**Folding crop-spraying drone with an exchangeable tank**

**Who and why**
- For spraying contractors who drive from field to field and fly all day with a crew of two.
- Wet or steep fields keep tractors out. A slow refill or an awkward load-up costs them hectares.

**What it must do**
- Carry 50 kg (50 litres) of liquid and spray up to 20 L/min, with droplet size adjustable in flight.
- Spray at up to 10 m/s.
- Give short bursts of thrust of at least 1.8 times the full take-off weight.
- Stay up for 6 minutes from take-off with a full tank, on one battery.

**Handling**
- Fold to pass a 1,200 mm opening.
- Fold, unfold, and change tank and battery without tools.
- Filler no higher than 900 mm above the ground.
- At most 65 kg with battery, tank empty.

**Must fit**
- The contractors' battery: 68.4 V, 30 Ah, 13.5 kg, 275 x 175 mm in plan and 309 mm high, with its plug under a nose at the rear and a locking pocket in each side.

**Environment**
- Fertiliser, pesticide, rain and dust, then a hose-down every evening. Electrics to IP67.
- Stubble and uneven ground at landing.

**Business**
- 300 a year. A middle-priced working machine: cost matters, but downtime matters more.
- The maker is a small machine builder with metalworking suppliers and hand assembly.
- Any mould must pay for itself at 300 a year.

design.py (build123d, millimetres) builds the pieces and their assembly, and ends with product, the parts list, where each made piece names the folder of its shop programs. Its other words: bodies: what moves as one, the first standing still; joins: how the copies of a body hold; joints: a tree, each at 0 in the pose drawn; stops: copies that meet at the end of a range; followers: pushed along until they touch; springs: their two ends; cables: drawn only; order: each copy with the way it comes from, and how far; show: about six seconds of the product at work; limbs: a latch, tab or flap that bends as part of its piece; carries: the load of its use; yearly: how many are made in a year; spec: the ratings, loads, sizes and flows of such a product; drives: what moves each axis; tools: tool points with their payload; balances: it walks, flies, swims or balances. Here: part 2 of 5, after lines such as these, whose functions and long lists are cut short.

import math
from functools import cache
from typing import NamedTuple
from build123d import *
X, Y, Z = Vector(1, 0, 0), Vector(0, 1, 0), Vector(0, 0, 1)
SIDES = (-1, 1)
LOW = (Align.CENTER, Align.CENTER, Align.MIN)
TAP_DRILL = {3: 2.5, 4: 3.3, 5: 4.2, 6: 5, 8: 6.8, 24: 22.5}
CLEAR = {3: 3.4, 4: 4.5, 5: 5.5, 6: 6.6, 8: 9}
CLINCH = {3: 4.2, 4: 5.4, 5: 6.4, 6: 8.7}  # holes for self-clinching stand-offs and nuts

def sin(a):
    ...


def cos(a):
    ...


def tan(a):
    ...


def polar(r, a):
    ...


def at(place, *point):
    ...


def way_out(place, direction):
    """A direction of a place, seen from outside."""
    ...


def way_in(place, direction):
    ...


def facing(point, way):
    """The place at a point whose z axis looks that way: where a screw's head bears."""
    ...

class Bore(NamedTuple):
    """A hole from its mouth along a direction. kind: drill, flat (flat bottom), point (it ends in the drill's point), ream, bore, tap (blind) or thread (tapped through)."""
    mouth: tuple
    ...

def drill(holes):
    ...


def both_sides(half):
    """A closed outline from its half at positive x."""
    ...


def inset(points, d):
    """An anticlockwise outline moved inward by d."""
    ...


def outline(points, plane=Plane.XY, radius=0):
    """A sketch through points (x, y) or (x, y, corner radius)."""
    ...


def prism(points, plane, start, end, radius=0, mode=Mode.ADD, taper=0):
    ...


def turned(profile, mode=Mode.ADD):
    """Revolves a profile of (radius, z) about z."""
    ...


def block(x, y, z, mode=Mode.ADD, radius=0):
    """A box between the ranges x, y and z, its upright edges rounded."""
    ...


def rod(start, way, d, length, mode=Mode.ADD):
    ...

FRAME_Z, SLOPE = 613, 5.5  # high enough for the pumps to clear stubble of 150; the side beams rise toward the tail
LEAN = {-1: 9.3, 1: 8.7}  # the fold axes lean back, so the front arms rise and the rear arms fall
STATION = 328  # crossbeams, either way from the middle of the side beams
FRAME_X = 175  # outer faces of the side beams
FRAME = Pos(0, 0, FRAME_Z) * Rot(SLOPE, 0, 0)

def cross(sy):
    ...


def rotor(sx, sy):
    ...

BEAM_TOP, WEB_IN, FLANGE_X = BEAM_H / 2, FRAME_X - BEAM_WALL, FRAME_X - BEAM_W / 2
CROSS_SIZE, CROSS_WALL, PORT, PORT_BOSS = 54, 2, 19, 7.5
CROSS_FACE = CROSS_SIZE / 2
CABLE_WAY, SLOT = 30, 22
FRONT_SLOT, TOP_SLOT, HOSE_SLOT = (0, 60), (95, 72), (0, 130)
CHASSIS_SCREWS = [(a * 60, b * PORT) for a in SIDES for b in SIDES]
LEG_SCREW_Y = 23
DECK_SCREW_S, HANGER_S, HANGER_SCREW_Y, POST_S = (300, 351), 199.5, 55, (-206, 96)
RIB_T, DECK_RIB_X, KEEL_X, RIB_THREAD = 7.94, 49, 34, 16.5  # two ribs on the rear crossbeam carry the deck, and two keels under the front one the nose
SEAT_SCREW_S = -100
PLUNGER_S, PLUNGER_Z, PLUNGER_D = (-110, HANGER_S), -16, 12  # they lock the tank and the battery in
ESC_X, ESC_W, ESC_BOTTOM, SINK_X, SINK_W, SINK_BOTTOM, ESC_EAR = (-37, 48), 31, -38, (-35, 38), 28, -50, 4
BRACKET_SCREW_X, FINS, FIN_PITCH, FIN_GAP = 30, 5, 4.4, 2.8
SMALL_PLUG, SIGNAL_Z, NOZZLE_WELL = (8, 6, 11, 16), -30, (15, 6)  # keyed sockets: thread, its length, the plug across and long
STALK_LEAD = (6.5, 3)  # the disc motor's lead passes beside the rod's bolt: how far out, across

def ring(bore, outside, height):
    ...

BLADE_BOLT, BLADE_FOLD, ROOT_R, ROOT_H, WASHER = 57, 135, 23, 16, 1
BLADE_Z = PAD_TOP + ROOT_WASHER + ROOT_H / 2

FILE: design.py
def blade_place(c, k):
    return rotor(*c) * Rot(0, 0, 180 * k) * Pos(BLADE_BOLT, 0, BLADE_Z)


# ---------------------------------------------------------------- spray stalk
BRACKET_H, BRACKET_W, BRACKET_WALL, BRACKET_TOP, BRACKET_MITRE = 50, 30, 2.5, 62, 38
BRACKET_BOTTOM = SINK_BOTTOM - BRACKET_H
ROD_D, ROD_BORE, ROD_Z, ROD_BOLT_Z = 25, 21, (-212, -64), -74
STALK_PIN, STALK_PIN_Z = (3, 8), -206  # the barrel is bonded on the rod, and this pin sets its elbow toward the hose
BRACKET_HOLES = [*(Bore((s * BRACKET_SCREW_X, 0, SINK_BOTTOM), -Z, CLEAR[5], BRACKET_WALL) for s in SIDES), Bore((STALK_LEAD[0], 0, SINK_BOTTOM), -Z, NOZZLE_WELL[0], BRACKET_WALL),
                 Bore((0, 0, BRACKET_BOTTOM), Z, ROD_D + 0.1, BRACKET_WALL, "bore"), Bore((0, -BRACKET_W / 2, ROD_BOLT_Z), Y, 6.2, BRACKET_W)]
ROD_HOLES = [Bore((0, -ROD_D / 2, ROD_BOLT_Z), Y, 6.2, ROD_D), Bore((-ROD_D / 2, 0, STALK_PIN_Z), X, STALK_PIN[0] + 0.1, ROD_D - ROD_BORE)]


def make_stalk_bracket():
    with BuildPart() as bracket:
        prism(both_sides([(BRACKET_TOP - BRACKET_H * tan(BRACKET_MITRE), BRACKET_BOTTOM), (BRACKET_TOP, SINK_BOTTOM)]), Plane.XZ, -BRACKET_W / 2, BRACKET_W / 2)
        inner = BRACKET_W / 2 - BRACKET_WALL
        block((-BRACKET_TOP, BRACKET_TOP), (-inner, inner), (BRACKET_BOTTOM + BRACKET_WALL, SINK_BOTTOM - BRACKET_WALL), Mode.SUBTRACT)
        drill(BRACKET_HOLES)
    return bracket.part


ROD_SEAT = (ROD_D - 0.1, BRACKET_BOTTOM - 1)
STALK_ROD = [(ROD_BORE / 2, ROD_Z[0]), (ROD_D / 2 - 0.7, ROD_Z[0]), (ROD_D / 2, ROD_Z[0] + 0.7), (ROD_D / 2, ROD_SEAT[1] - 1), (ROD_SEAT[0] / 2, ROD_SEAT[1]), (ROD_SEAT[0] / 2, ROD_Z[1] - 0.5),
             (ROD_D / 2 - 0.5, ROD_Z[1]), (ROD_BORE / 2, ROD_Z[1])]


def make_stalk_rod():
    with BuildPart() as tube:
        turned(STALK_ROD)
        drill(ROD_HOLES)
    return tube.part


NOZZLE_D, NOZZLE_Z, NOZZLE_CONE, NOZZLE_BORE, ROD_SOCKET = 46, (-262, -194), -213, 39, ROD_D + 0.1
FLANGE_Z, FEED_Z, DISC_Z = (-271, -255), -285, (-294, -287)
NOZZLE_SCREWS, FEED_PORT_Z, FEED_R, DISC_SHAFT = [(0, s * 12.5) for s in SIDES], -278, 10, 6
NOZZLE_BARREL = [(NOZZLE_BORE / 2 + 0.4, NOZZLE_Z[0]), (NOZZLE_D / 2, NOZZLE_Z[0]), (NOZZLE_D / 2, NOZZLE_CONE), (ROD_D / 2 + 2, NOZZLE_Z[1]), (ROD_SOCKET / 2 + 0.4, NOZZLE_Z[1]), (ROD_SOCKET / 2, NOZZLE_Z[1] - 0.4),
                 (ROD_SOCKET / 2, ROD_Z[0]), (ROD_BORE / 2, ROD_Z[0]), (ROD_BORE / 2, ROD_Z[0] - 3), (NOZZLE_BORE / 2, ROD_Z[0] - 3), (NOZZLE_BORE / 2, NOZZLE_Z[0] + 0.4)]
SEAL, SPIGOT_R = (DISC_SHAFT, 12, 4), NOZZLE_BORE / 2 - 0.04
NOZZLE_FLANGE = [(SEAL[1] / 2, FLANGE_Z[0]), (NOZZLE_D / 2, FLANGE_Z[0]), (NOZZLE_D / 2, NOZZLE_Z[0]), (SPIGOT_R, NOZZLE_Z[0]), (SPIGOT_R, FLANGE_Z[1] - 0.5), (SPIGOT_R - 0.5, FLANGE_Z[1]),
                 (3.5, FLANGE_Z[1]), (3.5, FLANGE_Z[0] + SEAL[2]), (SEAL[1] / 2, FLANGE_Z[0] + SEAL[2])]
# The atomiser slides in on a spigot without turning; its three screws are unevenly spaced, so it fits one way only
BARREL_WAYS, BARREL_SCREW_Z = [Vector(*polar(1, a)) for a in (-50, 50, 180)], (NOZZLE_Z[0] + FLANGE_Z[1]) / 2
FLANGE_HOLES = [*(Bore((*p, FLANGE_Z[1]), -Z, CLEAR[3], FLANGE_Z[1] - FLANGE_Z[0]) for p in NOZZLE_SCREWS), *(Bore(tuple(w * SPIGOT_R + Z * BARREL_SCREW_Z), -w, 3, 7.5, "tap") for w in BARREL_WAYS)]
FEED_COLLAR = [(3.5, FEED_Z), (NOZZLE_D / 2 - 3, FEED_Z), (NOZZLE_D / 2, FEED_Z + 2), (NOZZLE_D / 2, FLANGE_Z[0]), (3.5, FLANGE_Z[0])]
FEED_SEAT = FEED_Z + 5
FEED_HOLES = [*(Bore((*p, FEED_Z), Z, CLEAR[3], FLANGE_Z[0] - FEED_Z) for p in NOZZLE_SCREWS), *(Bore((*p, FEED_Z), Z, 6.5, FEED_SEAT - FEED_Z, "flat") for p in NOZZLE_SCREWS),
              Bore((FEED_R, 0, FEED_Z), Z, 6, FEED_PORT_Z - FEED_Z + 1, "flat"), Bore((NOZZLE_D / 2, 0, FEED_PORT_Z), -X, TAP_DRILL[8], NOZZLE_D / 2 - FEED_R, "flat"), Bore((NOZZLE_D / 2, 0, FEED_PORT_Z), -X, 8, 8, "thread")]
DISC_D, DISC_GROOVES, GROOVE_W, GROOVE_FLOOR, GROOVE_R = 58, 18, 2.4, DISC_Z[1] - 2, 16
DISC_THREAD, DISC_HUB = 4, GROOVE_FLOOR - 10  # the liquid's drag screws the disc up against the shaft's shoulder, and a nut locks it for braking
SPRAY_DISC = [(DISC_THREAD / 2, DISC_HUB), (6, DISC_HUB), (9, DISC_Z[0]), (DISC_D / 2, DISC_Z[0] + 3), (DISC_D / 2, DISC_Z[1]), (GROOVE_R, DISC_Z[1]), (GROOVE_R, GROOVE_FLOOR), (DISC_THREAD / 2, GROOVE_FLOOR)]


BARREL_HOLES = [Bore((-NOZZLE_D / 2, 0, FLANGE_Z[1] + 4.5), X, 2.5, 4.5), *(Bore(tuple(w * NOZZLE_D / 2 + Z * BARREL_SCREW_Z), -w, CLEAR[3], 4.5) for w in BARREL_WAYS)]  # the first is a weep hole
STALK_PIN_HOLE = Bore((-NOZZLE_D / 2, 0, STALK_PIN_Z), X, STALK_PIN[0], (NOZZLE_D - ROD_BORE) / 2, "flat")
BUNG_Z, BUNG_H = -87, 8


def make_rod_bung():
    """Shuts the rod's bore round the motor's lead."""
    with BuildPart() as bung:
        turned([(0, 0), (ROD_BORE / 2 - 0.5, 0), (ROD_BORE / 2 + 0.3, BUNG_H), (0, BUNG_H)])
        drill([Bore((STALK_LEAD[0], 0, 0), Z, STALK_LEAD[1], BUNG_H)])
    return bung.part


def make_nozzle_barrel():
    with BuildPart() as barrel:
        turned(NOZZLE_BARREL)
        drill([*BARREL_HOLES, STALK_PIN_HOLE])
    return barrel.part


def make_nozzle_flange():
    with BuildPart() as flange:
        turned(NOZZLE_FLANGE)
        drill(FLANGE_HOLES)
    return flange.part


def make_feed_collar():
    """Stands still and drops the liquid on the disc beside the shaft."""
    with BuildPart() as collar:
        turned(FEED_COLLAR)
        drill(FEED_HOLES)
    return collar.part


def make_spray_disc():
    with BuildPart() as disc:
        turned(SPRAY_DISC)
        with BuildSketch(Plane.XY.offset(GROOVE_FLOOR)):
            with PolarLocations((GROOVE_R + DISC_D / 2) / 2, DISC_GROOVES):
                Rectangle(DISC_D / 2 - GROOVE_R + 2, GROOVE_W)
        extrude(amount=DISC_Z[1] - GROOVE_FLOOR, mode=Mode.SUBTRACT)
    return disc.part


DISC_MOTOR_TOP, DISC_SHAFT_END, DISC_RELIEF = FLANGE_Z[1] + 37, DISC_HUB - 4, (3, 1.4)  # the thread's relief: across, long
DISC_MOTOR_THREADS = [Bore((*p, FLANGE_Z[1]), Z, 3, 7, "thread") for p in NOZZLE_SCREWS]


def make_disc_motor():
    """Its socket stands on top, and comes out of the barrel with the lead's slack."""
    with BuildPart() as case:
        rod((0, 0, FLANGE_Z[1]), Z, 36, DISC_MOTOR_TOP - FLANGE_Z[1])
        rod((0, 0, DISC_MOTOR_TOP), Z, *SMALL_PLUG[:2])
        drill([*DISC_MOTOR_THREADS, Bore((0, 0, FLANGE_Z[1]), Z, DISC_SHAFT + 0.1, 30)])
    return case.part


def make_disc_shaft():
    """Its threaded end has a relief, so that the disc seats on the shoulder."""
    with BuildPart() as shaft:
        rod((0, 0, GROOVE_FLOOR), Z, DISC_SHAFT, FLANGE_Z[1] + 29.9 - GROOVE_FLOOR)
        rod((0, 0, GROOVE_FLOOR), -Z, *DISC_RELIEF)
        rod((0, 0, DISC_SHAFT_END), Z, DISC_THREAD, GROOVE_FLOOR - DISC_RELIEF[1] - DISC_SHAFT_END)
    return shaft.part


def make_shaft_seal():
    return ring(*SEAL)


HOSE, HOSE_BORE, FITTING_D, HOSE_SOCKET = 10, 7, 14, 12  # polyurethane hose 10 x 7; a push-in fitting across, and how deep it takes the hose
ELBOW_X, ELBOW_TOP = NOZZLE_D / 2 + FITTING_D / 2 + 1, FEED_PORT_Z + 20


def make_nozzle_elbow():
    """Push-in elbow with an anti-drip check valve."""
    with BuildPart() as elbow:
        rod((NOZZLE_D / 2 - 6, 0, FEED_PORT_Z), X, 8, ELBOW_X - NOZZLE_D / 2 + 6)
        rod((ELBOW_X, 0, FEED_PORT_Z - 6), Z, FITTING_D, ELBOW_TOP - FEED_PORT_Z + 6)
        drill([Bore((ELBOW_X, 0, ELBOW_TOP), -Z, HOSE, HOSE_SOCKET), Bore((ELBOW_X, 0, ELBOW_TOP), -Z, HOSE_BORE, ELBOW_TOP - FEED_PORT_Z + 3), Bore((ELBOW_X, 0, FEED_PORT_Z), -X, 5.5, ELBOW_X - NOZZLE_D / 2 + 7)])
    return elbow.part


# ---------------------------------------------------------------- landing gear
LEG_D, LEG_WALL, SPLAY, LEG_X, LEG_SEAT, LEG_BOLT, LEG_MOUTH = 25, 2, 10, 143, 20, 50, 70
LEG_BEND, LEG_KNEE, LEG_RAKE = 90, 110, {-1: 32, 1: 22}  # toe and heel reach under the half-folded machine
LEG_HEAD, LEG_CORE, LEG_GUSSET, LEG_HEAD_H, LEDGE_Z, TIE_X = 30, 16, 7, 16, -35, 100
LEG_WAY = Vector(sin(SPLAY), 0, -cos(SPLAY))


def on_leg(across, down):
    return across * cos(SPLAY) + down * sin(SPLAY), across * sin(SPLAY) - down * cos(SPLAY)


LEG_TOP = FRAME_X - LEG_X - 4
LEG_PROFILE = [(-LEG_CORE / cos(SPLAY), 0), (LEG_TOP, 0), (LEG_TOP, -LEG_HEAD_H), (*on_leg(LEG_CORE, 30), 7), on_leg(LEG_CORE, LEG_MOUTH), on_leg(-LEG_CORE - 8, LEG_MOUTH), (-25, LEDGE_Z - 20), (-30, LEDGE_Z, 7),
               (-50, LEDGE_Z), (-50, LEDGE_Z + 9), (-11.7, LEDGE_Z + 9, 7)]
LEG_SOCKET_HOLES = [Bore(tuple(LEG_WAY * LEG_MOUTH), -LEG_WAY, LEG_D + 0.2, LEG_MOUTH - LEG_SEAT + 0.6, "bore", 0.8), Bore(tuple(LEG_WAY * LEG_BOLT + Y * LEG_CORE), -Y, CLEAR[5], 2 * LEG_CORE),
                    *(Bore((FLANGE_X - LEG_X, s * LEG_SCREW_Y, 0), -Z, CLEAR[6], LEG_HEAD_H) for s in SIDES), Bore((TIE_X - LEG_X, 0, LEDGE_Z), Z, 5, 9, "thread")]


def make_leg_socket():
    with BuildPart() as socket:
        prism(LEG_PROFILE, Plane.XZ, -LEG_HEAD, LEG_HEAD)
        for s in SIDES:
            prism([(-60, -LEG_HEAD_H), (60, -LEG_HEAD_H), (60, -100), (-60, -100)], Plane.XZ, s * LEG_CORE, s * LEG_HEAD, mode=Mode.SUBTRACT)
            prism([on_leg(-LEG_CORE, -10), on_leg(-LEG_CORE, 100), (-60, -100), (-60, 10)], Plane.XZ, s * LEG_GUSSET, s * LEG_HEAD, mode=Mode.SUBTRACT)
        drill(LEG_SOCKET_HOLES)
    return socket.part


def leg_place(sx, sy):
    return FRAME * Pos(sx * LEG_X, sy * STATION, -BEAM_TOP) * Rot(0, 0, 90 - 90 * sx)


def hoop_place(sx):
    """x along the side beam, y down the legs."""
    down = Vector(sx * LEG_WAY.X, 0, LEG_WAY.Z)
    return FRAME * Location(Plane((sx * LEG_X, 0, -BEAM_TOP), x_dir=Y, z_dir=Y.cross(down)))


def hoop_corners():
    """Front socket, knee and toe, then heel, knee and rear socket; the skid lies level on the floor."""
    fall = cos(SPLAY) * cos(SLOPE)
    drop, rise = (FRAME_Z - BEAM_TOP * cos(SLOPE) - LEG_D / 2) / fall, sin(SLOPE) / fall
    legs = []
    for s in SIDES:
        shin = (drop + s * rise * STATION - LEG_KNEE) / (1 - s * rise * tan(LEG_RAKE[s]))
        legs += [Vector(s * STATION, LEG_SEAT), Vector(s * STATION, LEG_KNEE), Vector(s * (STATION + shin * tan(LEG_RAKE[s])), LEG_KNEE + shin)][::-s]
    return legs


def make_landing_hoop():
    with BuildPart() as hoop:
        with BuildLine() as path:
            FilletPolyline(*hoop_corners(), radius=LEG_BEND)
        with BuildSketch(Plane(hoop_corners()[0], z_dir=Y)):
            Circle(LEG_D / 2)
            Circle(LEG_D / 2 - LEG_WALL, mode=Mode.SUBTRACT)
        sweep(path=path.line)
        drill([Bore((s * STATION - LEG_D, LEG_BOLT, 0), X, CLEAR[5], 2 * LEG_D) for s in SIDES])
    return hoop.part


TIE = (2 * TIE_X + 14, 15, 6)  # holds the legs against splaying
TIE_HOLES = [Bore((s * TIE_X, 0, 0), -Z, CLEAR[5], TIE[2]) for s in SIDES]


def make_leg_tie():
    with BuildPart() as tie:
        Box(*TIE, align=(Align.CENTER, Align.CENTER, Align.MAX))
        drill(TIE_HOLES)
    return tie.part


# ---------------------------------------------------------------- tank
TANK_WALL, TANK_R, TANK_BLEND, TANK_BACK, TANK_FRONT, KEEL = 3.5, 8, 1, 88, -237, 194
UPPER_PLAN = [(100, -247), (169, -180), (174, 0), (172, 58), (141, TANK_BACK + 1.5)]
UPPER_FRONT = [(200, 570), (200, 825), (66, 849)]
UPPER_SIDE = [(-260, 570), (99, 570), (99, 650), (80, 846), (0, 849), (-115, 846), (-215, 802), (-260, 752)]  # its back leans with the battery's way
UPPER_FACET = [(100, -247, 766), (169, -180, 705), (100, -215, 802)]
LOWER_PLAN = [(100, TANK_FRONT), (126, -212), (130, 0), (129, 68), (110, TANK_BACK)]
LOWER_FRONT = [(26, KEEL), (140, 236), (140, 720)]
LOWER_SIDE = [(-260, 231), (-40, KEEL), (100, KEEL), (100, 700), (-260, 700)]
BAND_PLAN = [(116, -216), (137, -188), (140, 0), (139, 50), (118, 75)]  # 5 clear of each beam
BAND_FRONT = [(112, 508), (150, 564), (150, 690)]
# Behind the mould's parting the shoulder lies on the sloping beams; ahead of it, it rises with draft, and lies on two wedges
SHOULDER_DRAFT = 1
SHOULDER = Pos(0, 0, FRAME_Z + (BEAM_TOP + TANK_R) / cos(SLOPE)) * Rot(-SHOULDER_DRAFT, 0, 0) * Pos(0, 0, -TANK_R)
SADDLE = [(30, 837), (70, 851), (70, 870)]
RIBS, RIB_DEPTH, RIB_FLAT, RIB_RAMP, WIDE_RIB = (288, 350), 3.5, 10, 7, (458, 37)
FLANK_RIBS, BACK_RIBS, DEEP_RIB, RIB_LAND = (*RIBS, 425, 485), (*RIBS, 425, 485, 560), 8, 14  # the flanks' ribs end each side of the mould's parting
FLANK_FLOOR, GROOVE_DRAFT = LOWER_PLAN[2][0] - DEEP_RIB, 0.7
LOCK_X, LOCK_Z = 124, at(FRAME, 0, PLUNGER_S[0], PLUNGER_Z).Z  # floor and middle of the grooves for the plungers
NECK_D, NECK_H, NECK_BOSS, NECK_MOUTH, NECK_TILT, NECK_PITCH = 120, 31, 13, 86, 10, 4
NECK_CONE = [(67, -19), (52, NECK_BOSS)]
NECK = Pos(107, 0, 841) * Rot(0, NECK_TILT, 0)
DRAIN_D, DRAIN_Z, DRAIN_MOUTH, DRAIN_PITCH = 36, 178, 22, 1.5
OUTLET_Z, OUTLET_D, SENSOR_AT, SENSOR_D = 214, 20, (-190, 255), 14
SPIGOT_SEAL, SEAL_BACK, SPIGOT_BORE, OUTLET_TIP = (16, 2), 5, 13, 23  # suction spigots and their O-rings
GROMMET_WALL, GROMMET_FLANGE = 2, 1.2
PLATE_INSERTS = [(s * 70, z) for z in (319, 395) for s in SIDES]
FRONT_INSERTS = [(s * 38, 389) for s in SIDES]
PANEL, PANEL_DEPTH = [(24, 382), (24, 396)], 1.2  # sunk between them
INSERT_D, INSERT_FLANGE = 9, 3
FLANK = Vector(LOWER_PLAN[2][1] - LOWER_PLAN[1][1], LOWER_PLAN[1][0] - LOWER_PLAN[2][0], 0).normalized()
SENSOR_PLACE = facing((LOWER_PLAN[2][0] - SENSOR_AT[0] * FLANK.Y / FLANK.X, *SENSOR_AT), FLANK)
TANK_HOLES = [Bore((0, TANK_BACK, OUTLET_Z), -Y, OUTLET_D, 6), Bore(tuple(SENSOR_PLACE.position), -FLANK, SENSOR_D, 6), Bore((0, 0, KEEL), Z, DRAIN_MOUTH, 6),
              *(Bore((x, TANK_BACK, z), -Y, INSERT_D, 6) for x, z in PLATE_INSERTS), *(Bore((x, TANK_FRONT, z), Y, INSERT_D, 6) for x, z in FRONT_INSERTS),
              Bore(tuple(at(NECK, 0, 0, NECK_BOSS)), at(NECK, 0, 0, -1) - NECK.position, NECK_MOUTH, 6)]


def tank_lobe(wall, plan, front, side=None, shoulder=False):
    """A convex body from its plan, front and side outlines, with every edge rounded."""
    with BuildPart() as core:
        prism(inset(both_sides(plan), TANK_R), Plane.XY, 0, 1000)
        prism(inset(both_sides(front), TANK_R), Plane.XZ, -400, 400, mode=Mode.INTERSECT)
        if side:
            prism(inset(side, TANK_R), Plane.YZ, -400, 400, mode=Mode.INTERSECT)
        if shoulder:
            split(bisect_by=Plane(FRAME * Pos(0, 0, BEAM_TOP + TANK_R)))
            split(bisect_by=Plane(SHOULDER * Pos(0, 0, TANK_R)))
            for s in SIDES:
                a, b, c = (Vector(s * x, y, z) for x, y, z in UPPER_FACET)
                split(bisect_by=Plane(a, z_dir=(c - a).cross(b - a) * s).offset(TANK_R))
        offset(amount=TANK_R - wall, kind=Kind.ARC)
    return core.part


def groove(section, plane, start, end, wall):
    """What a groove takes from the tank's outside, or with a wall from its room. One along a flank has draft, and runs out on a ramp beside the parting."""
    with BuildPart() as cut:
        extrude(outline(section, plane.offset(start)), abs(end - start), dir=plane.z_dir * math.copysign(1, end - start), taper=-GROOVE_DRAFT * (plane == Plane.XZ))
        if abs(start) == RIB_LAND:
            side = math.copysign(1, section[0][0])
            split(bisect_by=Plane((side * (FLANK_FLOOR + DEEP_RIB + 2), -start, 0), z_dir=(2 * side, math.copysign(1, -start), 0)))
        if wall:
            offset(amount=wall, kind=Kind.ARC)
    return cut.part


def rib(floor, way, z, depth, flat=RIB_FLAT):
    """Section of a rib's groove, which opens one way from its floor."""
    mouth, half = floor + 2 * way * depth, flat + 2 * RIB_RAMP
    return [(floor, z - flat), (floor, z + flat), (mouth, z + half), (mouth, z - half)][::-way]


@cache
def tank_body(wall):
    """The tank's outside, or with a wall its room."""
    lower, band, upper = tank_lobe(wall, LOWER_PLAN, LOWER_FRONT, LOWER_SIDE), tank_lobe(wall, BAND_PLAN, BAND_FRONT), tank_lobe(wall, UPPER_PLAN, UPPER_FRONT, UPPER_SIDE, True)
    lock = [(LOCK_X + 1, LOCK_Z - 5), (LOCK_X + 25, LOCK_Z - 5), (LOCK_X + 25, LOCK_Z + 20), (LOCK_X + 1, LOCK_Z + 7)]
    grooves = [*((rib(TANK_FRONT + RIB_DEPTH, -1, z, RIB_DEPTH, flat), Plane.YZ, -150, 150) for z, flat in (*((z, RIB_FLAT) for z in RIBS), WIDE_RIB)),
               *((rib(TANK_BACK - DEEP_RIB, 1, z, DEEP_RIB), Plane.YZ, -150, 150) for z in BACK_RIBS),
               *((rib(s * FLANK_FLOOR, s, z, DEEP_RIB), Plane.XZ, *ends) for s in SIDES for z in FLANK_RIBS for ends in ((RIB_LAND, 260), (-RIB_LAND, -110))),
               *(([(s * x, z) for x, z in lock][::s], Plane.XZ, 0, end) for s in SIDES for end in (260, -110))]
    cuts = [groove(*g, wall) for g in (*grooves, (both_sides(PANEL), Plane.XZ, -TANK_FRONT - PANEL_DEPTH, 260))]
    with BuildPart() as body:
        add([lower, band])
        for cut in cuts:
            add(cut, mode=Mode.SUBTRACT)
        add(upper)
        fillet(body.edges(Select.NEW), TANK_BLEND + wall)
        prism(inset(both_sides(SADDLE), -wall), Plane.XZ, -400, 400, mode=Mode.SUBTRACT)
        (foot, low), (top, height), *_ = inset(both_sides(NECK_CONE), wall)
        add(NECK * Solid.make_cone(foot, top, height - low, Plane.XY.offset(low)))
        if wall:
            fillet(body.faces().filter_by(GeomType.PLANE).sort_by(Axis.Z)[-1].edges(), 0.6 * wall)
    return body.part


def make_tank():
    with BuildPart() as tank:
        add(tank_body(0))
        add(tank_body(TANK_WALL), mode=Mode.SUBTRACT)
        drill(TANK_HOLES)
    return tank.part


def make_filler_neck():
    """Spin-welded neck with the cap's thread."""
    with BuildPart() as neck:
        r, pilot, foot = NECK_D / 2, NECK_MOUTH / 2 - 0.2, NECK_BOSS - TANK_WALL
        turned([(pilot - 2.5, foot), (pilot, foot), (pilot, NECK_BOSS), (r, NECK_BOSS), (r, NECK_H), (r - 7, NECK_H), (r - 7, NECK_BOSS + 3), (pilot - 2.5, NECK_BOSS + 3)])
    return neck.part


def make_filler_basket():
    with BuildPart() as basket:
        seat, r = NECK_BOSS + 3, NECK_MOUTH / 2 - 3.5
        turned([(0, seat - 90), (r - 5, seat - 90), (r, seat), (50, seat), (50, seat + 2), (r - 1, seat + 2), (r - 6, seat - 89), (0, seat - 89)])
    return basket.part


def make_drain_neck():
    with BuildPart() as neck:
        r, pilot = DRAIN_D / 2, DRAIN_MOUTH / 2 - 0.1
        turned([(pilot - 2, DRAIN_Z), (r, DRAIN_Z), (r, KEEL), (pilot, KEEL), (pilot, KEEL + TANK_WALL), (pilot - 2, KEEL + TANK_WALL)])
    return neck.part


CAP_D, CAP_WALL, CAP_FLUTES, GASKET, SEAL_SQUEEZE = 150, 3, 24, (NECK_D - 8, NECK_D + 0.4, 4), 1.2
CAP_UNDER = NECK_H + GASKET[2] - SEAL_SQUEEZE
CAP_TOP, CAP_RIM, VENT_D = CAP_UNDER + CAP_WALL, 2, 4
AIR_HOLES = [Bore((*polar(6.5, a), CAP_UNDER), Z, 3, CAP_WALL) for a in (45, 135, 225, 315)]  # over the vent valve's disc
CAP_THREAD_Z, SEAL_GROOVE = 16, (GASKET[1], 6)


def cap_body(bore):
    """A threaded skirt inside a fluted grip; bore: the skirt's inside, from the floor to its mouth."""
    with BuildPart() as cap:
        r, t, lean = CAP_D / 2 - 1, NECK_D / 2 + CAP_WALL, (CAP_TOP - CAP_RIM) * tan(1.5)
        turned([(VENT_D / 2, CAP_UNDER), (12, CAP_UNDER), (13, CAP_UNDER + 0.4), (GASKET[0] / 2 - 1.3, CAP_UNDER + 0.4), (GASKET[0] / 2 - 1, CAP_UNDER), *bore, (t, CAP_THREAD_Z), (t + 0.3, CAP_UNDER), (r - lean - CAP_WALL, CAP_UNDER), (r - CAP_WALL + 0.3, CAP_RIM),
                (r, CAP_RIM), (r - lean, CAP_TOP, 2.5), (VENT_D / 2, CAP_TOP)])
        with PolarLocations(r - 1, CAP_FLUTES):
            with Locations((0, 0, CAP_RIM)):
                Cone(2.2, 1.6, CAP_TOP - CAP_RIM - 3, align=LOW)
        drill(AIR_HOLES)
    return cap.part


def make_tank_cap():
    (d, width), r = SEAL_GROOVE, NECK_D / 2
    return cap_body([(d / 2, CAP_UNDER), (d / 2, CAP_UNDER - width), (r, CAP_UNDER - width), (r, CAP_THREAD_Z)])


def make_vent_valve():
    """Lets air in as the tank empties, and out when it warms."""
    with BuildPart() as valve:
        turned([(0, CAP_UNDER - 1.5), (11, CAP_UNDER - 0.8), (11, CAP_UNDER), (VENT_D / 2, CAP_UNDER), (VENT_D / 2, CAP_TOP), (VENT_D / 2 + 0.6, CAP_TOP), (1, CAP_TOP + 2), (0, CAP_TOP + 2)])
    return valve.part


DRAIN_SEAL = (29, 2.5, 0.5)
DRAIN_FLUTES, DRAIN_FLUTE_R, DRAIN_FLUTE_D, DRAIN_FLUTE_H = 10, 24.2, 8, 12
DRAIN_FLOOR = DRAIN_Z - DRAIN_SEAL[1] + DRAIN_SEAL[2]
DRAIN_CAP = [(0, DRAIN_FLOOR - 3), (19.5, DRAIN_FLOOR - 3), (22, DRAIN_FLOOR - 0.5), (22, DRAIN_Z + 11), (21, DRAIN_Z + 12), (DRAIN_D / 2, DRAIN_Z + 12), (DRAIN_D / 2, DRAIN_FLOOR), (0, DRAIN_FLOOR)]


def make_drain_cap():
    with BuildPart() as cap:
        turned(DRAIN_CAP)
        with BuildSketch(Plane.XY.offset(DRAIN_FLOOR - 3)):
            with PolarLocations(DRAIN_FLUTE_R, DRAIN_FLUTES):
                Circle(DRAIN_FLUTE_D / 2)
        extrude(amount=DRAIN_FLUTE_H, mode=Mode.SUBTRACT)
    return cap.part


def make_tank_insert():
    """Blind M5 insert in a polyethylene body, spin-welded into the wall."""
    with BuildPart() as insert:
        turned([(0, -9), (INSERT_D / 2, -9), (INSERT_D / 2, 0), (INSERT_D, 0), (INSERT_D, INSERT_FLANGE), (2.5, INSERT_FLANGE), (2.5, -7), (0, -7)])
    return insert.part


def spigot(tip, way):
    """Profile (radius, along) of a suction spigot's end, from its O-ring groove to its bore."""
    r, floor = OUTLET_D / 2 - 0.1, OUTLET_D / 2 - 0.8 * SPIGOT_SEAL[1]
    return [(radius, tip - way * back) for radius, back in ((r, SEAL_BACK + 1.4), (floor, SEAL_BACK + 1.4), (floor, SEAL_BACK - 1.4), (r, SEAL_BACK - 1.4), (r, 1), (r - 0.5, 0), (SPIGOT_BORE / 2, 0))]


def make_tank_outlet():
    """Spin-welded outlet with a pick-up tube inside the tank."""
    with BuildPart() as outlet:
        turned([(SPIGOT_BORE / 2, -45), (OUTLET_D / 2, -45), (OUTLET_D / 2, 0), (13, 0), (13, INSERT_FLANGE), (OUTLET_D / 2 - 0.1, INSERT_FLANGE), *spigot(OUTLET_TIP, 1)])
    return outlet.part


def make_level_sensor():
    """Pushes into a grommet in the tank's flank, which it squeezes."""
    with BuildPart() as sensor:
        r = SENSOR_D / 2 - 0.85 * GROMMET_WALL
        turned([(0, -40), (r - 1, -40), (r, -37), (r, GROMMET_FLANGE), (10, GROMMET_FLANGE), (10, 3), (4, 4), (0, 4)])
    return sensor.part


POST_H, POST_SEAT, POST_D = 26, 6, 22
TANK_GUIDE = [(CLEAR[5] / 2, 0), (POST_D / 2, 0), (POST_D / 2, POST_H - 10), (6.5, POST_H), (4.75, POST_H), (4.75, POST_SEAT), (CLEAR[5] / 2, POST_SEAT)]


def make_tank_guide():
    """Coned post at each corner of the tank's shoulder"""
    with BuildPart() as guide:
        turned(TANK_GUIDE)
    return guide.part


def under_shoulder(s):
    """How high the front of the tank's shoulder lies over a side beam."""
    origin = at(FRAME.inverse() * SHOULDER, 0, 0, 0)
    return origin.Z - BEAM_TOP + (origin.Y - s) * tan(SLOPE + SHOULDER_DRAFT)


SEAT_W, SEAT_S, SEAT_LAND, SEAT_H, SEAT_HEAD = 22, (POST_S[0] - POST_D / 2, -70), -184, 21, 6  # the front guide stands on its land
TANK_SEAT = [(SEAT_S[0], 0), (SEAT_S[1], 0), *((s, under_shoulder(s)) for s in (SEAT_S[1], SEAT_LAND)), (SEAT_LAND - 8, SEAT_H), (SEAT_S[0], SEAT_H)]
SEAT_HOLES = [Bore((0, POST_S[0], SEAT_H), -Z, CLEAR[5], SEAT_H), Bore((0, SEAT_SCREW_S, SEAT_H), -Z, 10, SEAT_H - SEAT_HEAD, "flat"), Bore((0, SEAT_SCREW_S, SEAT_HEAD), -Z, CLEAR[5], SEAT_HEAD)]
SEAT_WINDOWS = [Bore((SEAT_W / 2, s, under_shoulder(s) / 2), -X, d, SEAT_W) for s, d in ((-182, 13), (-164, 12), (-147, 10), (-132, 8))]


def make_tank_seat():
    """Wedge on the side beam, under the front of the tank's shoulder"""
    with BuildPart() as seat:
        prism(TANK_SEAT, Plane.YZ, -SEAT_W / 2, SEAT_W / 2)
        drill(SEAT_HOLES + SEAT_WINDOWS)
    return seat.part


PLUNGER_NOSE, PLUNGER_PIN, PLUNGER_TIP, PLUNGER_STROKE, PLUNGER_HEAD = 26, 8, FRAME_X - LOCK_X - 4, 15, 7

def make_plunger():
    """Indexing plunger; a quarter turn of its knob keeps it drawn"""
    with BuildPart() as body:
        with BuildSketch():
            RegularPolygon(17 / 2, 6, major_radius=False)
        extrude(amount=PLUNGER_HEAD)
        rod((0, 0, 0), -Z, PLUNGER_D, PLUNGER_NOSE)
        drill([Bore((0, 0, PLUNGER_HEAD), -Z, PLUNGER_PIN + 0.1, PLUNGER_HEAD + PLUNGER_NOSE)])
    return body.part


def make_plunger_pin():
    with BuildPart() as pin:
        r, z = PLUNGER_PIN / 2, PLUNGER_HEAD
        turned([(0, -PLUNGER_TIP), (r - 0.5, -PLUNGER_TIP), (r, 0.5 - PLUNGER_TIP), (r, z), (7, z), (7, z + 8), (12, z + 11), (12, z + 16, 2), (0, z + 16)])
    return pin.part


# ---------------------------------------------------------------- bent sheet
SHEET, SHEET_R, WINDOW_R = 2.28, 2.5, 2
OUTER_R = SHEET + SHEET_R


class Flange(NamedTuple):
    """One flat of a bent piece: half its outline from y = 0 to its length, holes (x, y, d), slots (x, y, length, width; an upright one is a window), clinch parts (x, y, thread, the side that they stand on), and the bend to the next."""
    half: list
    holes: list = []
    slots: list = []
    nuts: list = []
    bend: float = 0

    @property
    def length(self):
        return self.half[-1][1]


def flats(flanges):
    """The place of each flange's underside."""
    places = [Location()]
    for f in flanges[:-1]:
        centre = OUTER_R if f.bend > 0 else -SHEET_R
        places.append(places[-1] * Pos(0, f.length, centre) * Rot(f.bend, 0, 0) * Pos(0, 0, -centre))
    return places


def clinch_holes(flanges):
    """Each runs toward the side that its nut or stand-off stands on."""
    return [Bore(tuple(at(p, x, y, SHEET * (side < 0))), at(p, 0, 0, side) - p.position, CLINCH[d], SHEET) for f, p in zip(flanges, flats(flanges)) for x, y, d, side in f.nuts]


def bent_sheet(flanges):
    with BuildPart() as sheet:
        for f, place in zip(flanges, flats(flanges)):
            with BuildSketch(Plane(place)):
                Polygon(*both_sides(f.half), align=None)
                for x, y, d in f.holes:
                    with Locations((x, y)):
                        Circle(d / 2, mode=Mode.SUBTRACT)
                for x, y, length, width in f.slots:
                    with Locations((x, y)):
                        RectangleRounded(length, width, WINDOW_R, mode=Mode.SUBTRACT) if width > length else SlotOverall(length, width, mode=Mode.SUBTRACT)
            extrude(amount=SHEET)
            if f.bend:
                with BuildSketch(Plane(place * Pos(0, f.length, SHEET / 2) * Rot(90, 0, 0))):
                    Rectangle(2 * f.half[-1][0], SHEET)
                centre = at(place, 0, f.length, OUTER_R if f.bend > 0 else -SHEET_R)
                revolve(axis=Axis(centre, Plane(place).x_dir * math.copysign(1, f.bend)), revolution_arc=abs(f.bend))
        drill(clinch_holes(flanges))
    return sheet.part


# ---------------------------------------------------------------- nose
NOSE_WALL, NOSE_RIM, NOSE_STEP, NOSE_BACK, STEP_Z = 2.5, -400, -392, -252, 640
HOOD_Z, HOOD_SLOPE, CHIN_Z, CHIN_SLOPE = 697, 3, 515, 2
HOOD = Pos(0, NOSE_RIM, HOOD_Z) * Rot(HOOD_SLOPE, 0, 0)
CHIN = Pos(0, NOSE_RIM, CHIN_Z) * Rot(-CHIN_SLOPE, 0, 0)


def on_hood(x, y):
    return x, y, HOOD_Z + (y - NOSE_RIM) * tan(HOOD_SLOPE)


def on_chin(x, y):
    return x, y, CHIN_Z - (y - NOSE_RIM) * tan(CHIN_SLOPE)


NOSE_POINTS = dict(
    brow=on_hood(17, -446), brow_side=on_hood(43, -436), horn=on_hood(120, NOSE_RIM), horn_back=on_hood(124, NOSE_BACK),
    hump=(57, -463, 674), bridge=(28, -528, 609), snout=(20, -549, 587), tip=(48, -555, 567), tip_ridge=(57, -549, 573), tip_side=(68, -543, 567),
    ridge=(82, -501, 643), ridge_top=(108, -432, 685), valley=(118, -425, 657), cheek=(125, -500, 567), cheek_side=(174, -425, 598),
    notch=(127, NOSE_RIM, 669), shoulder=(176, NOSE_RIM, 633), flank=(176, NOSE_RIM, 598), jaw=on_chin(174, NOSE_RIM),
    notch_back=(131, NOSE_BACK, 672), shoulder_back=(180, NOSE_BACK, 636), flank_back=(180, NOSE_BACK, 598), jaw_back=on_chin(178, NOSE_BACK),
    jaw_front=on_chin(166, -415), chin_side=on_chin(126, -458), chin=on_chin(103, -482))
NOSE_PANELS = ["brow brow_side horn horn_back", "bridge brow", "snout bridge", "tip snout", "chin tip", "jaw_back jaw jaw_front chin_side chin", "horn_back notch_back shoulder_back flank_back jaw_back"]  # across the centre line
NOSE_FACETS = ["brow hump brow_side", "brow bridge hump", "brow_side ridge_top horn", "brow_side hump ridge_top", "hump ridge ridge_top", "hump bridge ridge", "bridge tip_ridge ridge", "bridge snout tip_ridge",
               "snout tip tip_ridge", "ridge_top ridge valley", "ridge tip_side valley", "ridge tip_ridge tip_side", "tip_ridge tip tip_side", "horn valley notch", "horn ridge_top valley", "notch valley shoulder",
               "valley cheek_side shoulder", "valley cheek cheek_side", "valley tip_side cheek", "shoulder cheek_side flank", "cheek_side jaw flank", "cheek_side jaw_front jaw", "cheek_side cheek jaw_front",
               "tip_side jaw_front cheek", "tip_side chin_side jaw_front", "tip chin_side tip_side", "tip chin chin_side", "horn notch notch_back", "horn notch_back horn_back", "notch shoulder shoulder_back",
               "notch shoulder_back notch_back", "shoulder flank flank_back shoulder_back", "flank jaw jaw_back", "flank jaw_back flank_back"]
CAMERA_W, CAMERA_H, CAMERA_Y, CAMERA_Z = 97, 39, (-160, -106), 24  # from the chin's plane
ANTENNA_Y, HOOD_SCREWS = -10, [(s * 57, 42) for s in SIDES]
CHIN_SCREWS = [(s * KEEL_X, y) for y in (-8, -60) for s in SIDES]
SHOULDER_X, TAB_EYE = 140, 9  # a screw in each shoulder: from the centre line, and from its tab's bend
CHIN_SOCKETS, SOCKET_D, PLUG_WAY = [(s * 11, 20) for s in SIDES], 12, 18  # behind the shell, for the radar's and the camera's plugs


def faceted(point):
    """The nose as a solid of flat facets; point(name, side) gives its corners."""
    loops = [[point(n, 1) for n in panel.split()] + [point(n, -1) for n in reversed(panel.split())] for panel in NOSE_PANELS]
    loops += [[point(n, s) for n in facet.split()] for facet in NOSE_FACETS for s in SIDES]
    return Solid(Shell([Face(Wire.make_polygon(loop)) for loop in loops])).fix()


def nose_point(name, side, inside):
    """A corner of the nose's outside, or of its room: the same facets drawn in by one wall."""
    (x, y, z), middle, reach = NOSE_POINTS[name], (0, NOSE_BACK, 606), (150, 240, 100)
    return Vector(*(m + (v - m) * (1 - inside * NOSE_WALL / r) for v, m, r in zip((side * x, y, z), middle, reach)))


@cache
def nose_body(inside):
    with BuildPart() as body:
        add(faceted(lambda name, side: nose_point(name, side, inside)))
        if inside:
            split(bisect_by=Plane(HOOD * Pos(0, 0, -NOSE_WALL)), keep=Keep.BOTTOM)
            split(bisect_by=Plane(CHIN * Pos(0, 0, NOSE_WALL)))
    return body.part


def nose_window():
    """Opening for the camera, open toward the chin."""
    half, top = CAMERA_W / 2 + 0.5, CAMERA_Z + CAMERA_H / 2 + 0.5
    with BuildPart() as opening:
        prism([(-half, -20), (half, -20), (half, top, CAMERA_H / 2), (-half, top, CAMERA_H / 2)], Plane(CHIN * Rot(90, 0, 0)), -CAMERA_Y[1] - 4, 200, taper=-3)
    return opening.part


def nose_relief():
    """Room for the front crossbeam, the arm sockets and the latches' hooks."""
    with BuildPart() as relief:
        prism([(NOSE_STEP, 300), (0, 300), (0, STEP_Z + 12), (NOSE_STEP, STEP_Z - 2)], Plane.YZ, -300, 300)
        for s in SIDES:
            prism([(NOSE_STEP + 1, 556), (NOSE_STEP + 1, 628), (NOSE_STEP - 13, 625), (NOSE_STEP - 13, 559)], Plane.YZ, s * 155, s * 300)
    return relief.part


BULKHEAD = cross(-1) * Pos(0, -CROSS_FACE, 0) * Rot(90, 0, 0)  # the crossbeam's front face: y up, z forward


def shoulder_corner(side):
    """Where the inside of a shoulder meets the back of the chassis' wall: x along that edge, y up the wall, z forward."""
    a, b, c = (at(BULKHEAD.inverse(), *nose_point(name, side, True)) for name in ("notch", "notch_back", "shoulder"))
    start, end = (p - (b - a) * (p.Z / (b - a).Z) for p in (a, c))
    edge = (end - start) * side
    return BULKHEAD * Location(Plane(start + edge * ((side * SHOULDER_X - start.X) / edge.X), x_dir=edge, z_dir=Z))


def shoulder_slope():
    along = way_in(shoulder_corner(1), nose_point("notch", 1, True) - nose_point("notch_back", 1, True))
    return math.degrees(math.atan2(along.Z, along.Y))


TAB_W, TAB_L, TAB_BEND = 16, 50, shoulder_slope()
SHOULDER_TAB = [Flange([(TAB_W / 2, 0), (TAB_W / 2, TAB_L)], holes=[(0, TAB_W / 2, CLEAR[4])], bend=TAB_BEND), Flange([(TAB_W / 2, 0), (TAB_W / 2, 2 * TAB_EYE)], nuts=[(0, TAB_EYE, 4, 1)])]
TAB_PLACES = [shoulder_corner(s) * Pos(0, SHEET / tan(TAB_BEND) - OUTER_R * tan(TAB_BEND / 2) - TAB_L, SHEET) for s in SIDES]
TAB_FEET = [at(BULKHEAD.inverse() * p, 0, TAB_W / 2, 0) for p in TAB_PLACES]
SHOULDER_SCREWS = [p * flats(SHOULDER_TAB)[1] * facing((0, TAB_EYE, -NOSE_WALL), -Z) for p in TAB_PLACES]
NOSE_HOLES = [*(Bore(tuple(at(HOOD, x, y, 0)), way_out(HOOD, -Z), d, NOSE_WALL + 1) for x, y, d in [(0, ANTENNA_Y, 12.5), *((*p, CLEAR[4]) for p in HOOD_SCREWS)]),
              *(Bore(tuple(at(CHIN, x, y, 0)), way_out(CHIN, Z), CLEAR[4], NOSE_WALL + 1) for x, y in CHIN_SCREWS),
              *(Bore(tuple(at(p, 0, 0, 0.5)), way_out(p, -Z), CLEAR[4], NOSE_WALL + 1) for p in SHOULDER_SCREWS)]


def make_shoulder_tab():
    """Reaches from the chassis' wall to the screw in a shoulder"""
    return bent_sheet(SHOULDER_TAB)


def nose_shell():
    with BuildPart() as nose:
        add(nose_body(False))
        for cut in (nose_body(True), nose_window(), nose_relief()):
            add(cut, mode=Mode.SUBTRACT)
    return nose.part


def make_nose():
    with BuildPart() as nose:
        add(nose_shell())
        drill(NOSE_HOLES)
    return nose.part


# The chassis, keels
def meets_bulkhead(place, z):
    """How far up the bulkhead a plane lies, and how far along that plane they meet."""
    a, b = (at(place.inverse() * BULKHEAD, 0, y, 0) for y in (0, 1))
    up = (z - a.Z) / (b.Z - a.Z)
    return up, a.Y + up * (b.Y - a.Y)


FLOOR_BEND, ROOF_BEND = 90 - LEAN[-1] + CHIN_SLOPE, 90 + LEAN[-1] + HOOD_SLOPE
(WALL_FOOT, FLOOR_END), (WALL_HEAD, ROOF_END) = meets_bulkhead(CHIN, NOSE_WALL), meets_bulkhead(HOOD, -NOSE_WALL)
WALL_START, FLOOR_START = WALL_FOOT + OUTER_R * tan(FLOOR_BEND / 2), -72
WALL_L, FLOOR_L = WALL_HEAD - OUTER_R * tan(ROOF_BEND / 2) - WALL_START, FLOOR_END - OUTER_R * tan(FLOOR_BEND / 2) - FLOOR_START
HUB_BOARD, HUB_BOARD_Y, STANDOFF_H, BOARD = (110, 44), 62, 10 - SHEET, 1.6
# The signal hub lies in a shell, in resin that covers its copper, pins and parts, and leaves only the sealed plugs' mouths
POT_GAP, POT_WALL, POT_UNDER, POT_OVER, POT_RIM, POT_POST = 2, 1.5, 3.5, 6.5, 1.5, 6
POT_X, POT_Y = (size / 2 + POT_GAP for size in HUB_BOARD)
POT_SCREWS = [(s * (POT_X + 7), 0) for s in SIDES]
BACKUP, BACKUP_AT = (40, 16, 12), (0, 97)  # the flight controller's own converter, on the wall
HUB_STANDOFFS = [(a * (HUB_BOARD[0] / 2 - 4.5), b * (HUB_BOARD[1] / 2 - 4.5)) for a in SIDES for b in SIDES]
PLUG_TOP = BOARD + 7
UNIT_EAR = 3.5


def unit_screws(size, place):
    return [(place[0] + s * (size[0] / 2 + 5), place[1]) for s in SIDES]


WALL_SCREWS = [*((x, y + HUB_BOARD_Y) for x, y in POT_SCREWS), *unit_screws(BACKUP, BACKUP_AT)]
HUB_PLUGS = {"front right": (-34, -13), "rear right": (-17, -13), "link": (0, -13), "rear left": (17, -13), "front left": (34, -13),
             "supply": (-39, 14), "camera": (-22, 14), "front radar": (3, 14), "controller": (22, 14), "video": (38, 14)}
# JST JWPF headers: width, and reach to either side of the pins; those not named have four pins in a row
HEADER, HUB_HEADERS = (11, -5.5, 3), {"supply": (7, -5.5, 3), "video": (9, -5.5, 3), "camera": (10, -7.5, 5.5), "controller": (12, -7.5, 5.5)}
CHIP, CHIP_FUSE = (1.5, 3, 1.5), (3.5, 5.5, 3)
HUB_PARTS = {"D1": ((-47, 3), (4, 7, 3)), "C1": ((-39, 1), (7, 9.5, 5.5)), "C2": ((-33, 2), CHIP), "F1": ((-27, 1), CHIP_FUSE), "F2": ((-4, 3.5), CHIP_FUSE),
             "F3": ((-4, -3), CHIP_FUSE), "Q1": ((-18, 2), (3, 4, 1.5)), "R1": ((-13, 2), CHIP), "R2": ((-18, -3), (3, 1.5, 1.5)), "D3": ((12, 2), (6.5, 3, 3)),
             "R3": ((26, 0), (3, 1.5, 1.5)), "R4": ((-50, -4), CHIP), "D2": ((-50, -9), CHIP)}  # place and size
SHELF_L, SHELF_FOOT, SHELF_BEND = 128, -30, 90 - LEAN[-1]
# Two stays make a triangle of shelf and bulkhead, which lifts the shelf's first mode to about 150 Hz, well over the blades' 87 Hz
STAY_X, STAY_W, STAY_SPAN, STAY_TAB, STAY_EYE, STAY_BENDS = 90, 16, 130, 20, 8, (45, SHELF_BEND - 45)
SHELF_SET, *STAY_SET = (OUTER_R * tan(a / 2) for a in (SHELF_BEND, *STAY_BENDS))
STAY_START = SHELF_L + SHELF_SET + SHEET * tan(LEAN[-1]) - STAY_SPAN * sin(STAY_BENDS[1]) / sin(SHELF_BEND) - STAY_SET[0] - STAY_TAB
STAY_END = SHELF_FOOT - SHELF_SET + SHEET / cos(LEAN[-1]) + STAY_SPAN * sin(STAY_BENDS[0]) / sin(SHELF_BEND) + STAY_SET[1] + STAY_TAB
STAY_FEET, STAY_HEADS = ([(s * STAY_X, y) for s in SIDES] for y in (STAY_START + STAY_EYE, STAY_END - STAY_EYE))
SHELF_STAY = [Flange([(STAY_W / 2, 0), (STAY_W / 2, length)], holes=[(0, y, CLEAR[4]) for y in eyes], bend=bend)
              for length, eyes, bend in ((STAY_TAB, [STAY_EYE], STAY_BENDS[0]), (STAY_SPAN - sum(STAY_SET), [], STAY_BENDS[1]), (STAY_TAB, [STAY_TAB - STAY_EYE], 0))]
KEEL_WINDOW, KEEL_SLOPE = (-59.5, -34.5), 14  # the wall passes over the keels as the chassis comes up from the front
NOSE_CHASSIS = [
    Flange([(45, 0), (45, 20), (62, FLOOR_L - 30), (100, FLOOR_L - 12), (100, FLOOR_L)],
           holes=[*((x, y - FLOOR_START, SOCKET_D + 0.2) for x, y in CHIN_SOCKETS), *((x, y - FLOOR_START, CLEAR[4]) for x, y in CHIN_SCREWS)], slots=[(0, 38, 44, 56)], bend=FLOOR_BEND),
    Flange([(100, 0), (100, 8), (122, 35), (122, WALL_L - 30), (100, WALL_L - 8), (100, WALL_L)], holes=[(x, y - WALL_START, CLEAR[5]) for x, y in CHASSIS_SCREWS],
           slots=[(0, -WALL_START, FRONT_SLOT[1], SLOT), (0, HUB_BOARD_Y - WALL_START, 100, 40), *((s * KEEL_X, sum(KEEL_WINDOW) / 2 - WALL_START, RIB_T + 2, KEEL_WINDOW[1] - KEEL_WINDOW[0]) for s in SIDES)],
           nuts=[(x, y - WALL_START, 4, -1) for x, y, *_ in WALL_SCREWS + STAY_HEADS + TAB_FEET], bend=ROOF_BEND),
    Flange([(100, 0), (100, 18), (90, 28)], nuts=[(x, ROOF_END - OUTER_R * tan(ROOF_BEND / 2) - y, 4, 1) for x, y in HOOD_SCREWS])]
CHASSIS_PLACE = CHIN * Pos(0, FLOOR_START, NOSE_WALL)
CONTROLLER, CONTROLLER_AT = (124, 70, 30), (0, 40)
MODULE, MODULE_AT, RECEIVER, RECEIVER_AT = (64, 36, 22), (-66, 100), (56, 36, 14), (66, 100)
AVIONICS_SCREWS = [p for size, place in ((CONTROLLER, CONTROLLER_AT), (MODULE, MODULE_AT), (RECEIVER, RECEIVER_AT)) for p in unit_screws(size, place)]
AVIONICS_SHELF = [Flange([(80, 0), (116, 40), (116, SHELF_L)], slots=[(0, 104, 46, 30)], nuts=[(*p, 4, -1) for p in AVIONICS_SCREWS + STAY_FEET], bend=SHELF_BEND),
                  Flange([(116, 0), (116, 16), (70, 62)], holes=[(x, y - SHELF_FOOT, CLEAR[5]) for x, y in CHASSIS_SCREWS], slots=[(0, -SHELF_FOOT, FRONT_SLOT[1], SLOT)])]
SHELF_PLACE = BULKHEAD * Pos(0, SHELF_FOOT, SHEET) * flats(AVIONICS_SHELF)[1].inverse()
RADAR, RADAR_SCREWS, RADAR_SEAT = (95, 91, 22), [(a * 34, b * 28) for a in SIDES for b in SIDES], 5.5
RADAR_DROP, BRACKET_L, CAMERA_SCREWS = 41, 133, [(s * 20, -116) for s in SIDES]


def radar_flange(screws):
    """It holds the nuts of some of the radar's screws."""
    return Flange([(46, 0), (46, 66), (40, 80)], holes=[(0, RADAR_DROP, PLUG_WAY), *((x, y + RADAR_DROP, CLEAR[4]) for x, y in RADAR_SCREWS if (x, y) not in screws)],
                  nuts=[(x, y + RADAR_DROP, 4, -1) for x, y in screws])


BRACKET_START, RADAR_LOW = 2, RADAR_SCREWS[-1][1]
RADAR_BRACKET = [Flange([(46, 0), (46, BRACKET_L)], holes=[(0, BRACKET_START - CAMERA_SCREWS[0][1], PLUG_WAY), *((x, BRACKET_START - y, CLEAR[4]) for x, y in CHIN_SCREWS + CAMERA_SCREWS)], bend=-90),
                 radar_flange(RADAR_SCREWS[::2])]
RADAR_BRACKET_PLACE = CHIN * Pos(0, BRACKET_START, -SHEET) * Rot(0, 0, 180)


# Two struts a side make a truss of the bracket, and two keels tie it to the crossbeam: camera and radar ring at about 135 Hz, well over the blades' 87 Hz
def radar_strut(chin_y, bend, behind):
    """From a chin screw to a lower screw of the radar; the one that lies behind the other there holds the nut."""
    sets = [OUTER_R * tan(a / 2) for a in (bend, 90 - bend)]
    reach = chin_y - BRACKET_START + BRACKET_L + SHEET_R - STAY_EYE - sets[0] - behind * SHEET
    eye = SHEET_R + RADAR_DROP + RADAR_LOW - reach * tan(bend) - sets[1]
    return [Flange([(STAY_W / 2, 0), (STAY_W / 2, 2 * STAY_EYE)], holes=[(0, STAY_EYE, CLEAR[4])], bend=-bend), Flange([(STAY_W / 2, 0), (STAY_W / 2, reach / cos(bend) - sum(sets))], bend=bend - 90),
            Flange([(STAY_W / 2, 0), (STAY_W / 2, eye + STAY_EYE)], holes=[(0, eye, CLEAR[4])] * (not behind), nuts=[(0, eye, 4, -1)] * behind)]


LONG_STRUT, SHORT_STRUT = radar_strut(CHIN_SCREWS[0][1], 27, True), radar_strut(CHIN_SCREWS[2][1], 42, False)
STRUT_PLACES = [CHIN * Pos(x, y + STAY_EYE, -2 * SHEET) * Rot(0, 0, 180) for x, y in CHIN_SCREWS]


def off_beam(place, sy, y, z):
    """A point of a crossbeam's section, as y and z of a place."""
    return tuple(at(place.inverse() * cross(sy), 0, y, z))[1:]


def rib_plate(points, holes):
    with BuildPart() as plate:
        prism(points, Plane.YZ, -RIB_T / 2, RIB_T / 2)
        drill(holes)
    return plate.part


KEEL_DEPTH, KEEL_FOOT, KEEL_ENDS, KEEL_NECK = 30, NOSE_WALL + SHEET, (-67, -3), (37, 37)
KEEL_UNDER = -CROSS_FACE - KEEL_DEPTH
NOSE_KEEL = [(KEEL_ENDS[0], KEEL_FOOT), (KEEL_ENDS[1], KEEL_FOOT), *(off_beam(CHIN, -1, *p) for p in ((-PORT - 6, KEEL_UNDER), (PORT + 6, KEEL_UNDER), (PORT + 6, -CROSS_FACE), (-PORT - 6, -CROSS_FACE))),
             (KEEL_NECK[0] + 4, KEEL_NECK[1] + 1), (KEEL_ENDS[0], KEEL_NECK[1] - (KEEL_NECK[0] - KEEL_ENDS[0]) * tan(KEEL_SLOPE))]
KEEL_WAY = Bore((RIB_T / 2, *off_beam(CHIN, -1, 0, KEEL_UNDER + KEEL_DEPTH / 2)), -X, 16, RIB_T)
KEEL_HOLES = [*(Bore((0, *off_beam(CHIN, -1, s * PORT, KEEL_UNDER)), way_out(CHIN.inverse() * cross(-1), Z), CLEAR[4], KEEL_DEPTH) for s in SIDES),
              *(Bore((0, y, KEEL_FOOT), Z, 4, 10, "tap") for _, y in CHIN_SCREWS[::2])]


def make_nose_keel():
    return rib_plate(NOSE_KEEL, [KEEL_WAY, *KEEL_HOLES])


def make_long_strut():
    return bent_sheet(LONG_STRUT)


def make_short_strut():
    return bent_sheet(SHORT_STRUT)


def make_nose_chassis():
    return bent_sheet(NOSE_CHASSIS)


def make_avionics_shelf():
    return bent_sheet(AVIONICS_SHELF)


def make_shelf_stay():
    return bent_sheet(SHELF_STAY)


def make_radar_bracket():
    return bent_sheet(RADAR_BRACKET)


def board(size, holes):
    with BuildPart() as pcb:
        with BuildSketch():
            RectangleRounded(*size, 2)
            with Locations(*holes):
                Circle(1.6, mode=Mode.SUBTRACT)
        extrude(amount=BOARD)
    return pcb.part


def make_signal_hub():
    return board(HUB_BOARD, HUB_STANDOFFS)


POT_FLOOR = -POT_UNDER - POT_WALL


def make_potting_shell():
    """Its posts hold the board off the floor while the resin runs under it."""
    with BuildPart() as shell:
        x, y, top = POT_X + POT_WALL, POT_Y + POT_WALL, BOARD + POT_OVER + POT_RIM
        block((-x, x), (-y, y), (POT_FLOOR, top), radius=3 + POT_WALL)
        block((POT_SCREWS[0][0] - 6, POT_SCREWS[1][0] + 6), (-8, 8), (POT_FLOOR, POT_FLOOR + UNIT_EAR), radius=3)
        block((-POT_X, POT_X), (-POT_Y, POT_Y), (-POT_UNDER, top), Mode.SUBTRACT, 3)
        for p in HUB_STANDOFFS:
            rod((*p, -POT_UNDER), Z, POT_POST, POT_UNDER)
            rod((*p, 0), Z, 2.8, BOARD + 1)
        drill([Bore((*p, POT_FLOOR), Z, CLEAR[4], UNIT_EAR) for p in POT_SCREWS])
    return shell.part


def make_hub_potting():
    """The cured resin, as it lies round the board, its parts and its headers."""
    with BuildPart() as resin:
        block((-POT_X, POT_X), (-POT_Y, POT_Y), (-POT_UNDER, BOARD + POT_OVER), radius=3)
        add([make_potting_shell(), make_signal_hub()], mode=Mode.SUBTRACT)
        for name, (x, y) in HUB_PLUGS.items():
            width, back, front = HUB_HEADERS.get(name, HEADER)
            block((x - width / 2, x + width / 2), (y + back, y + front), (BOARD, BOARD + POT_OVER), Mode.SUBTRACT)
        for (x, y), (width, length, height) in HUB_PARTS.values():
            block((x - width / 2, x + width / 2), (y - length / 2, y + length / 2), (BOARD, BOARD + height), Mode.SUBTRACT)
    return resin.part


def make_radar():
    """Sealed 24 GHz module; its lead leaves at the back."""
    with BuildPart() as radar:
        w, h = RADAR[0] / 2, RADAR[1] / 2
        case = both_sides([(w, -h), (w, h - 18), (w - 5, h)])
        prism(case, Plane.XY, 0, RADAR[2], radius=4)
        chamfer(radar.edges().group_by(Axis.Z)[-1], 2)
        with BuildSketch(Plane.XY.offset(RADAR[2])):  # the radome's seam
            add(outline(inset(case, 4), radius=3))
            add(outline(inset(case, 4.8), radius=2.2), mode=Mode.SUBTRACT)
        extrude(amount=-0.6, mode=Mode.SUBTRACT)
        drill([h for p in RADAR_SCREWS for h in (Bore((*p, 0), Z, CLEAR[4], RADAR[2]), Bore((*p, RADAR_SEAT), Z, 8, RADAR[2]))])
    return radar.part


CAMERA_THREADS = [Bore((*p, 0), Z, 4, 9, "thread") for p in CAMERA_SCREWS]
LAMP_X, LAMP_D, VISOR = 31, 17, (52, 6, 4)


def make_camera():
    """Pilot camera under a visor, between two lamps; its lead leaves through its foot."""
    with BuildPart() as camera:
        with BuildSketch(Plane.XZ.offset(-CAMERA_Y[1])):
            with Locations((0, CAMERA_Z)):
                SlotOverall(CAMERA_W, CAMERA_H)
        extrude(amount=CAMERA_Y[1] - CAMERA_Y[0])
        fillet(camera.edges().group_by(Axis.Y)[0], 3)
        block((-28, 28), (-128, CAMERA_Y[1]), (0, CAMERA_Z))
        top = CAMERA_Z + CAMERA_H / 2 + 1
        block((-VISOR[0] / 2, VISOR[0] / 2), (CAMERA_Y[0] - VISOR[1], CAMERA_Y[0] + 4), (top - VISOR[2], top), radius=3)
        drill([*CAMERA_THREADS, Bore((0, CAMERA_Y[0], CAMERA_Z), Y, 16, 1.5), Bore((0, CAMERA_Y[0], CAMERA_Z), Y, 7, 3), *(Bore((s * LAMP_X, CAMERA_Y[0], CAMERA_Z), Y, LAMP_D, 3) for s in SIDES)])
    return camera.part


def make_lamp():
    with BuildPart() as lamp:
        turned([(0, -3), (LAMP_D / 2, -3), (LAMP_D / 2, 0), (5, 1.2), (0, 1.5)])
    return lamp.part


def make_positioning_antenna():
    with BuildPart() as antenna:
        turned([(0, -12), (6, -12), (6, 0), (34, 0), (34, 4), (31.5, 7), (30, 67, 4), (0, 67)])
    return antenna.part


class Connector(NamedTuple):
    """A panel socket and its plug: the thread, the socket's flange, thread and tail, and the plug's length."""
    d: float
    flange: float
    thread: float
    tail: float
    plug: float


SIGNAL_PORT, POWER_PORT = Connector(SOCKET_D, 2, 9, 11, 34), Connector(20, 3, 10, 14, 50)


def panel_socket(c):
    """Keyed and sealed, with an O-ring under its flange."""
    with BuildPart() as socket:
        r, z = c.d / 2, c.flange
        turned([(0, -c.tail), (r, -c.tail), (r, 0), (r + 2.5, 0), (r + 2.5, z), (r, z), (r, z + c.thread), (0, z + c.thread)])
    return socket.part


def lead_plug(c):
    with BuildPart() as plug:
        r, z = c.d / 2, c.flange
        turned([(r, z), (r + 2, z), (r + 2, c.plug - 12), (r / 2 + 4, c.plug), (0, c.plug), (0, z + c.thread + 1), (r, z + c.thread + 1)])
    return plug.part


def cased_unit(size, fins=0):
    """A sealed case with an ear at each end."""
    with BuildPart() as case:
        length, width, height = size
        block((-length / 2, length / 2), (-width / 2, width / 2), (0, height), radius=4)
        block((-length / 2 - 10, length / 2 + 10), (-7, 7), (0, UNIT_EAR), radius=3)
        for k in range(fins):
            y = (k - (fins - 1) / 2) * 6
            block((-length / 2, length / 2 - 30), (y - 1.5, y + 1.5), (height - 6, height), Mode.SUBTRACT)
        drill([Bore((*p, 0), Z, CLEAR[4], UNIT_EAR) for p in unit_screws(size, (0, 0))])
    return case.part


def make_flight_controller():
    return cased_unit(CONTROLLER, fins=9)


def make_power_module():
    return cased_unit(MODULE, fins=4)


def make_controller_supply():
    return cased_unit(BACKUP)


def make_receiver():
    return cased_unit(RECEIVER)


# ---------------------------------------------------------------- battery bay and tail
BATTERY, BATTERY_FLOOR, BATTERY_RIB = (275, 175, 309), -132, 5
HANGER_X, HANGER_L, LEDGE_L = BATTERY[0] / 2 - BATTERY_RIB + 0.5, 150, 20
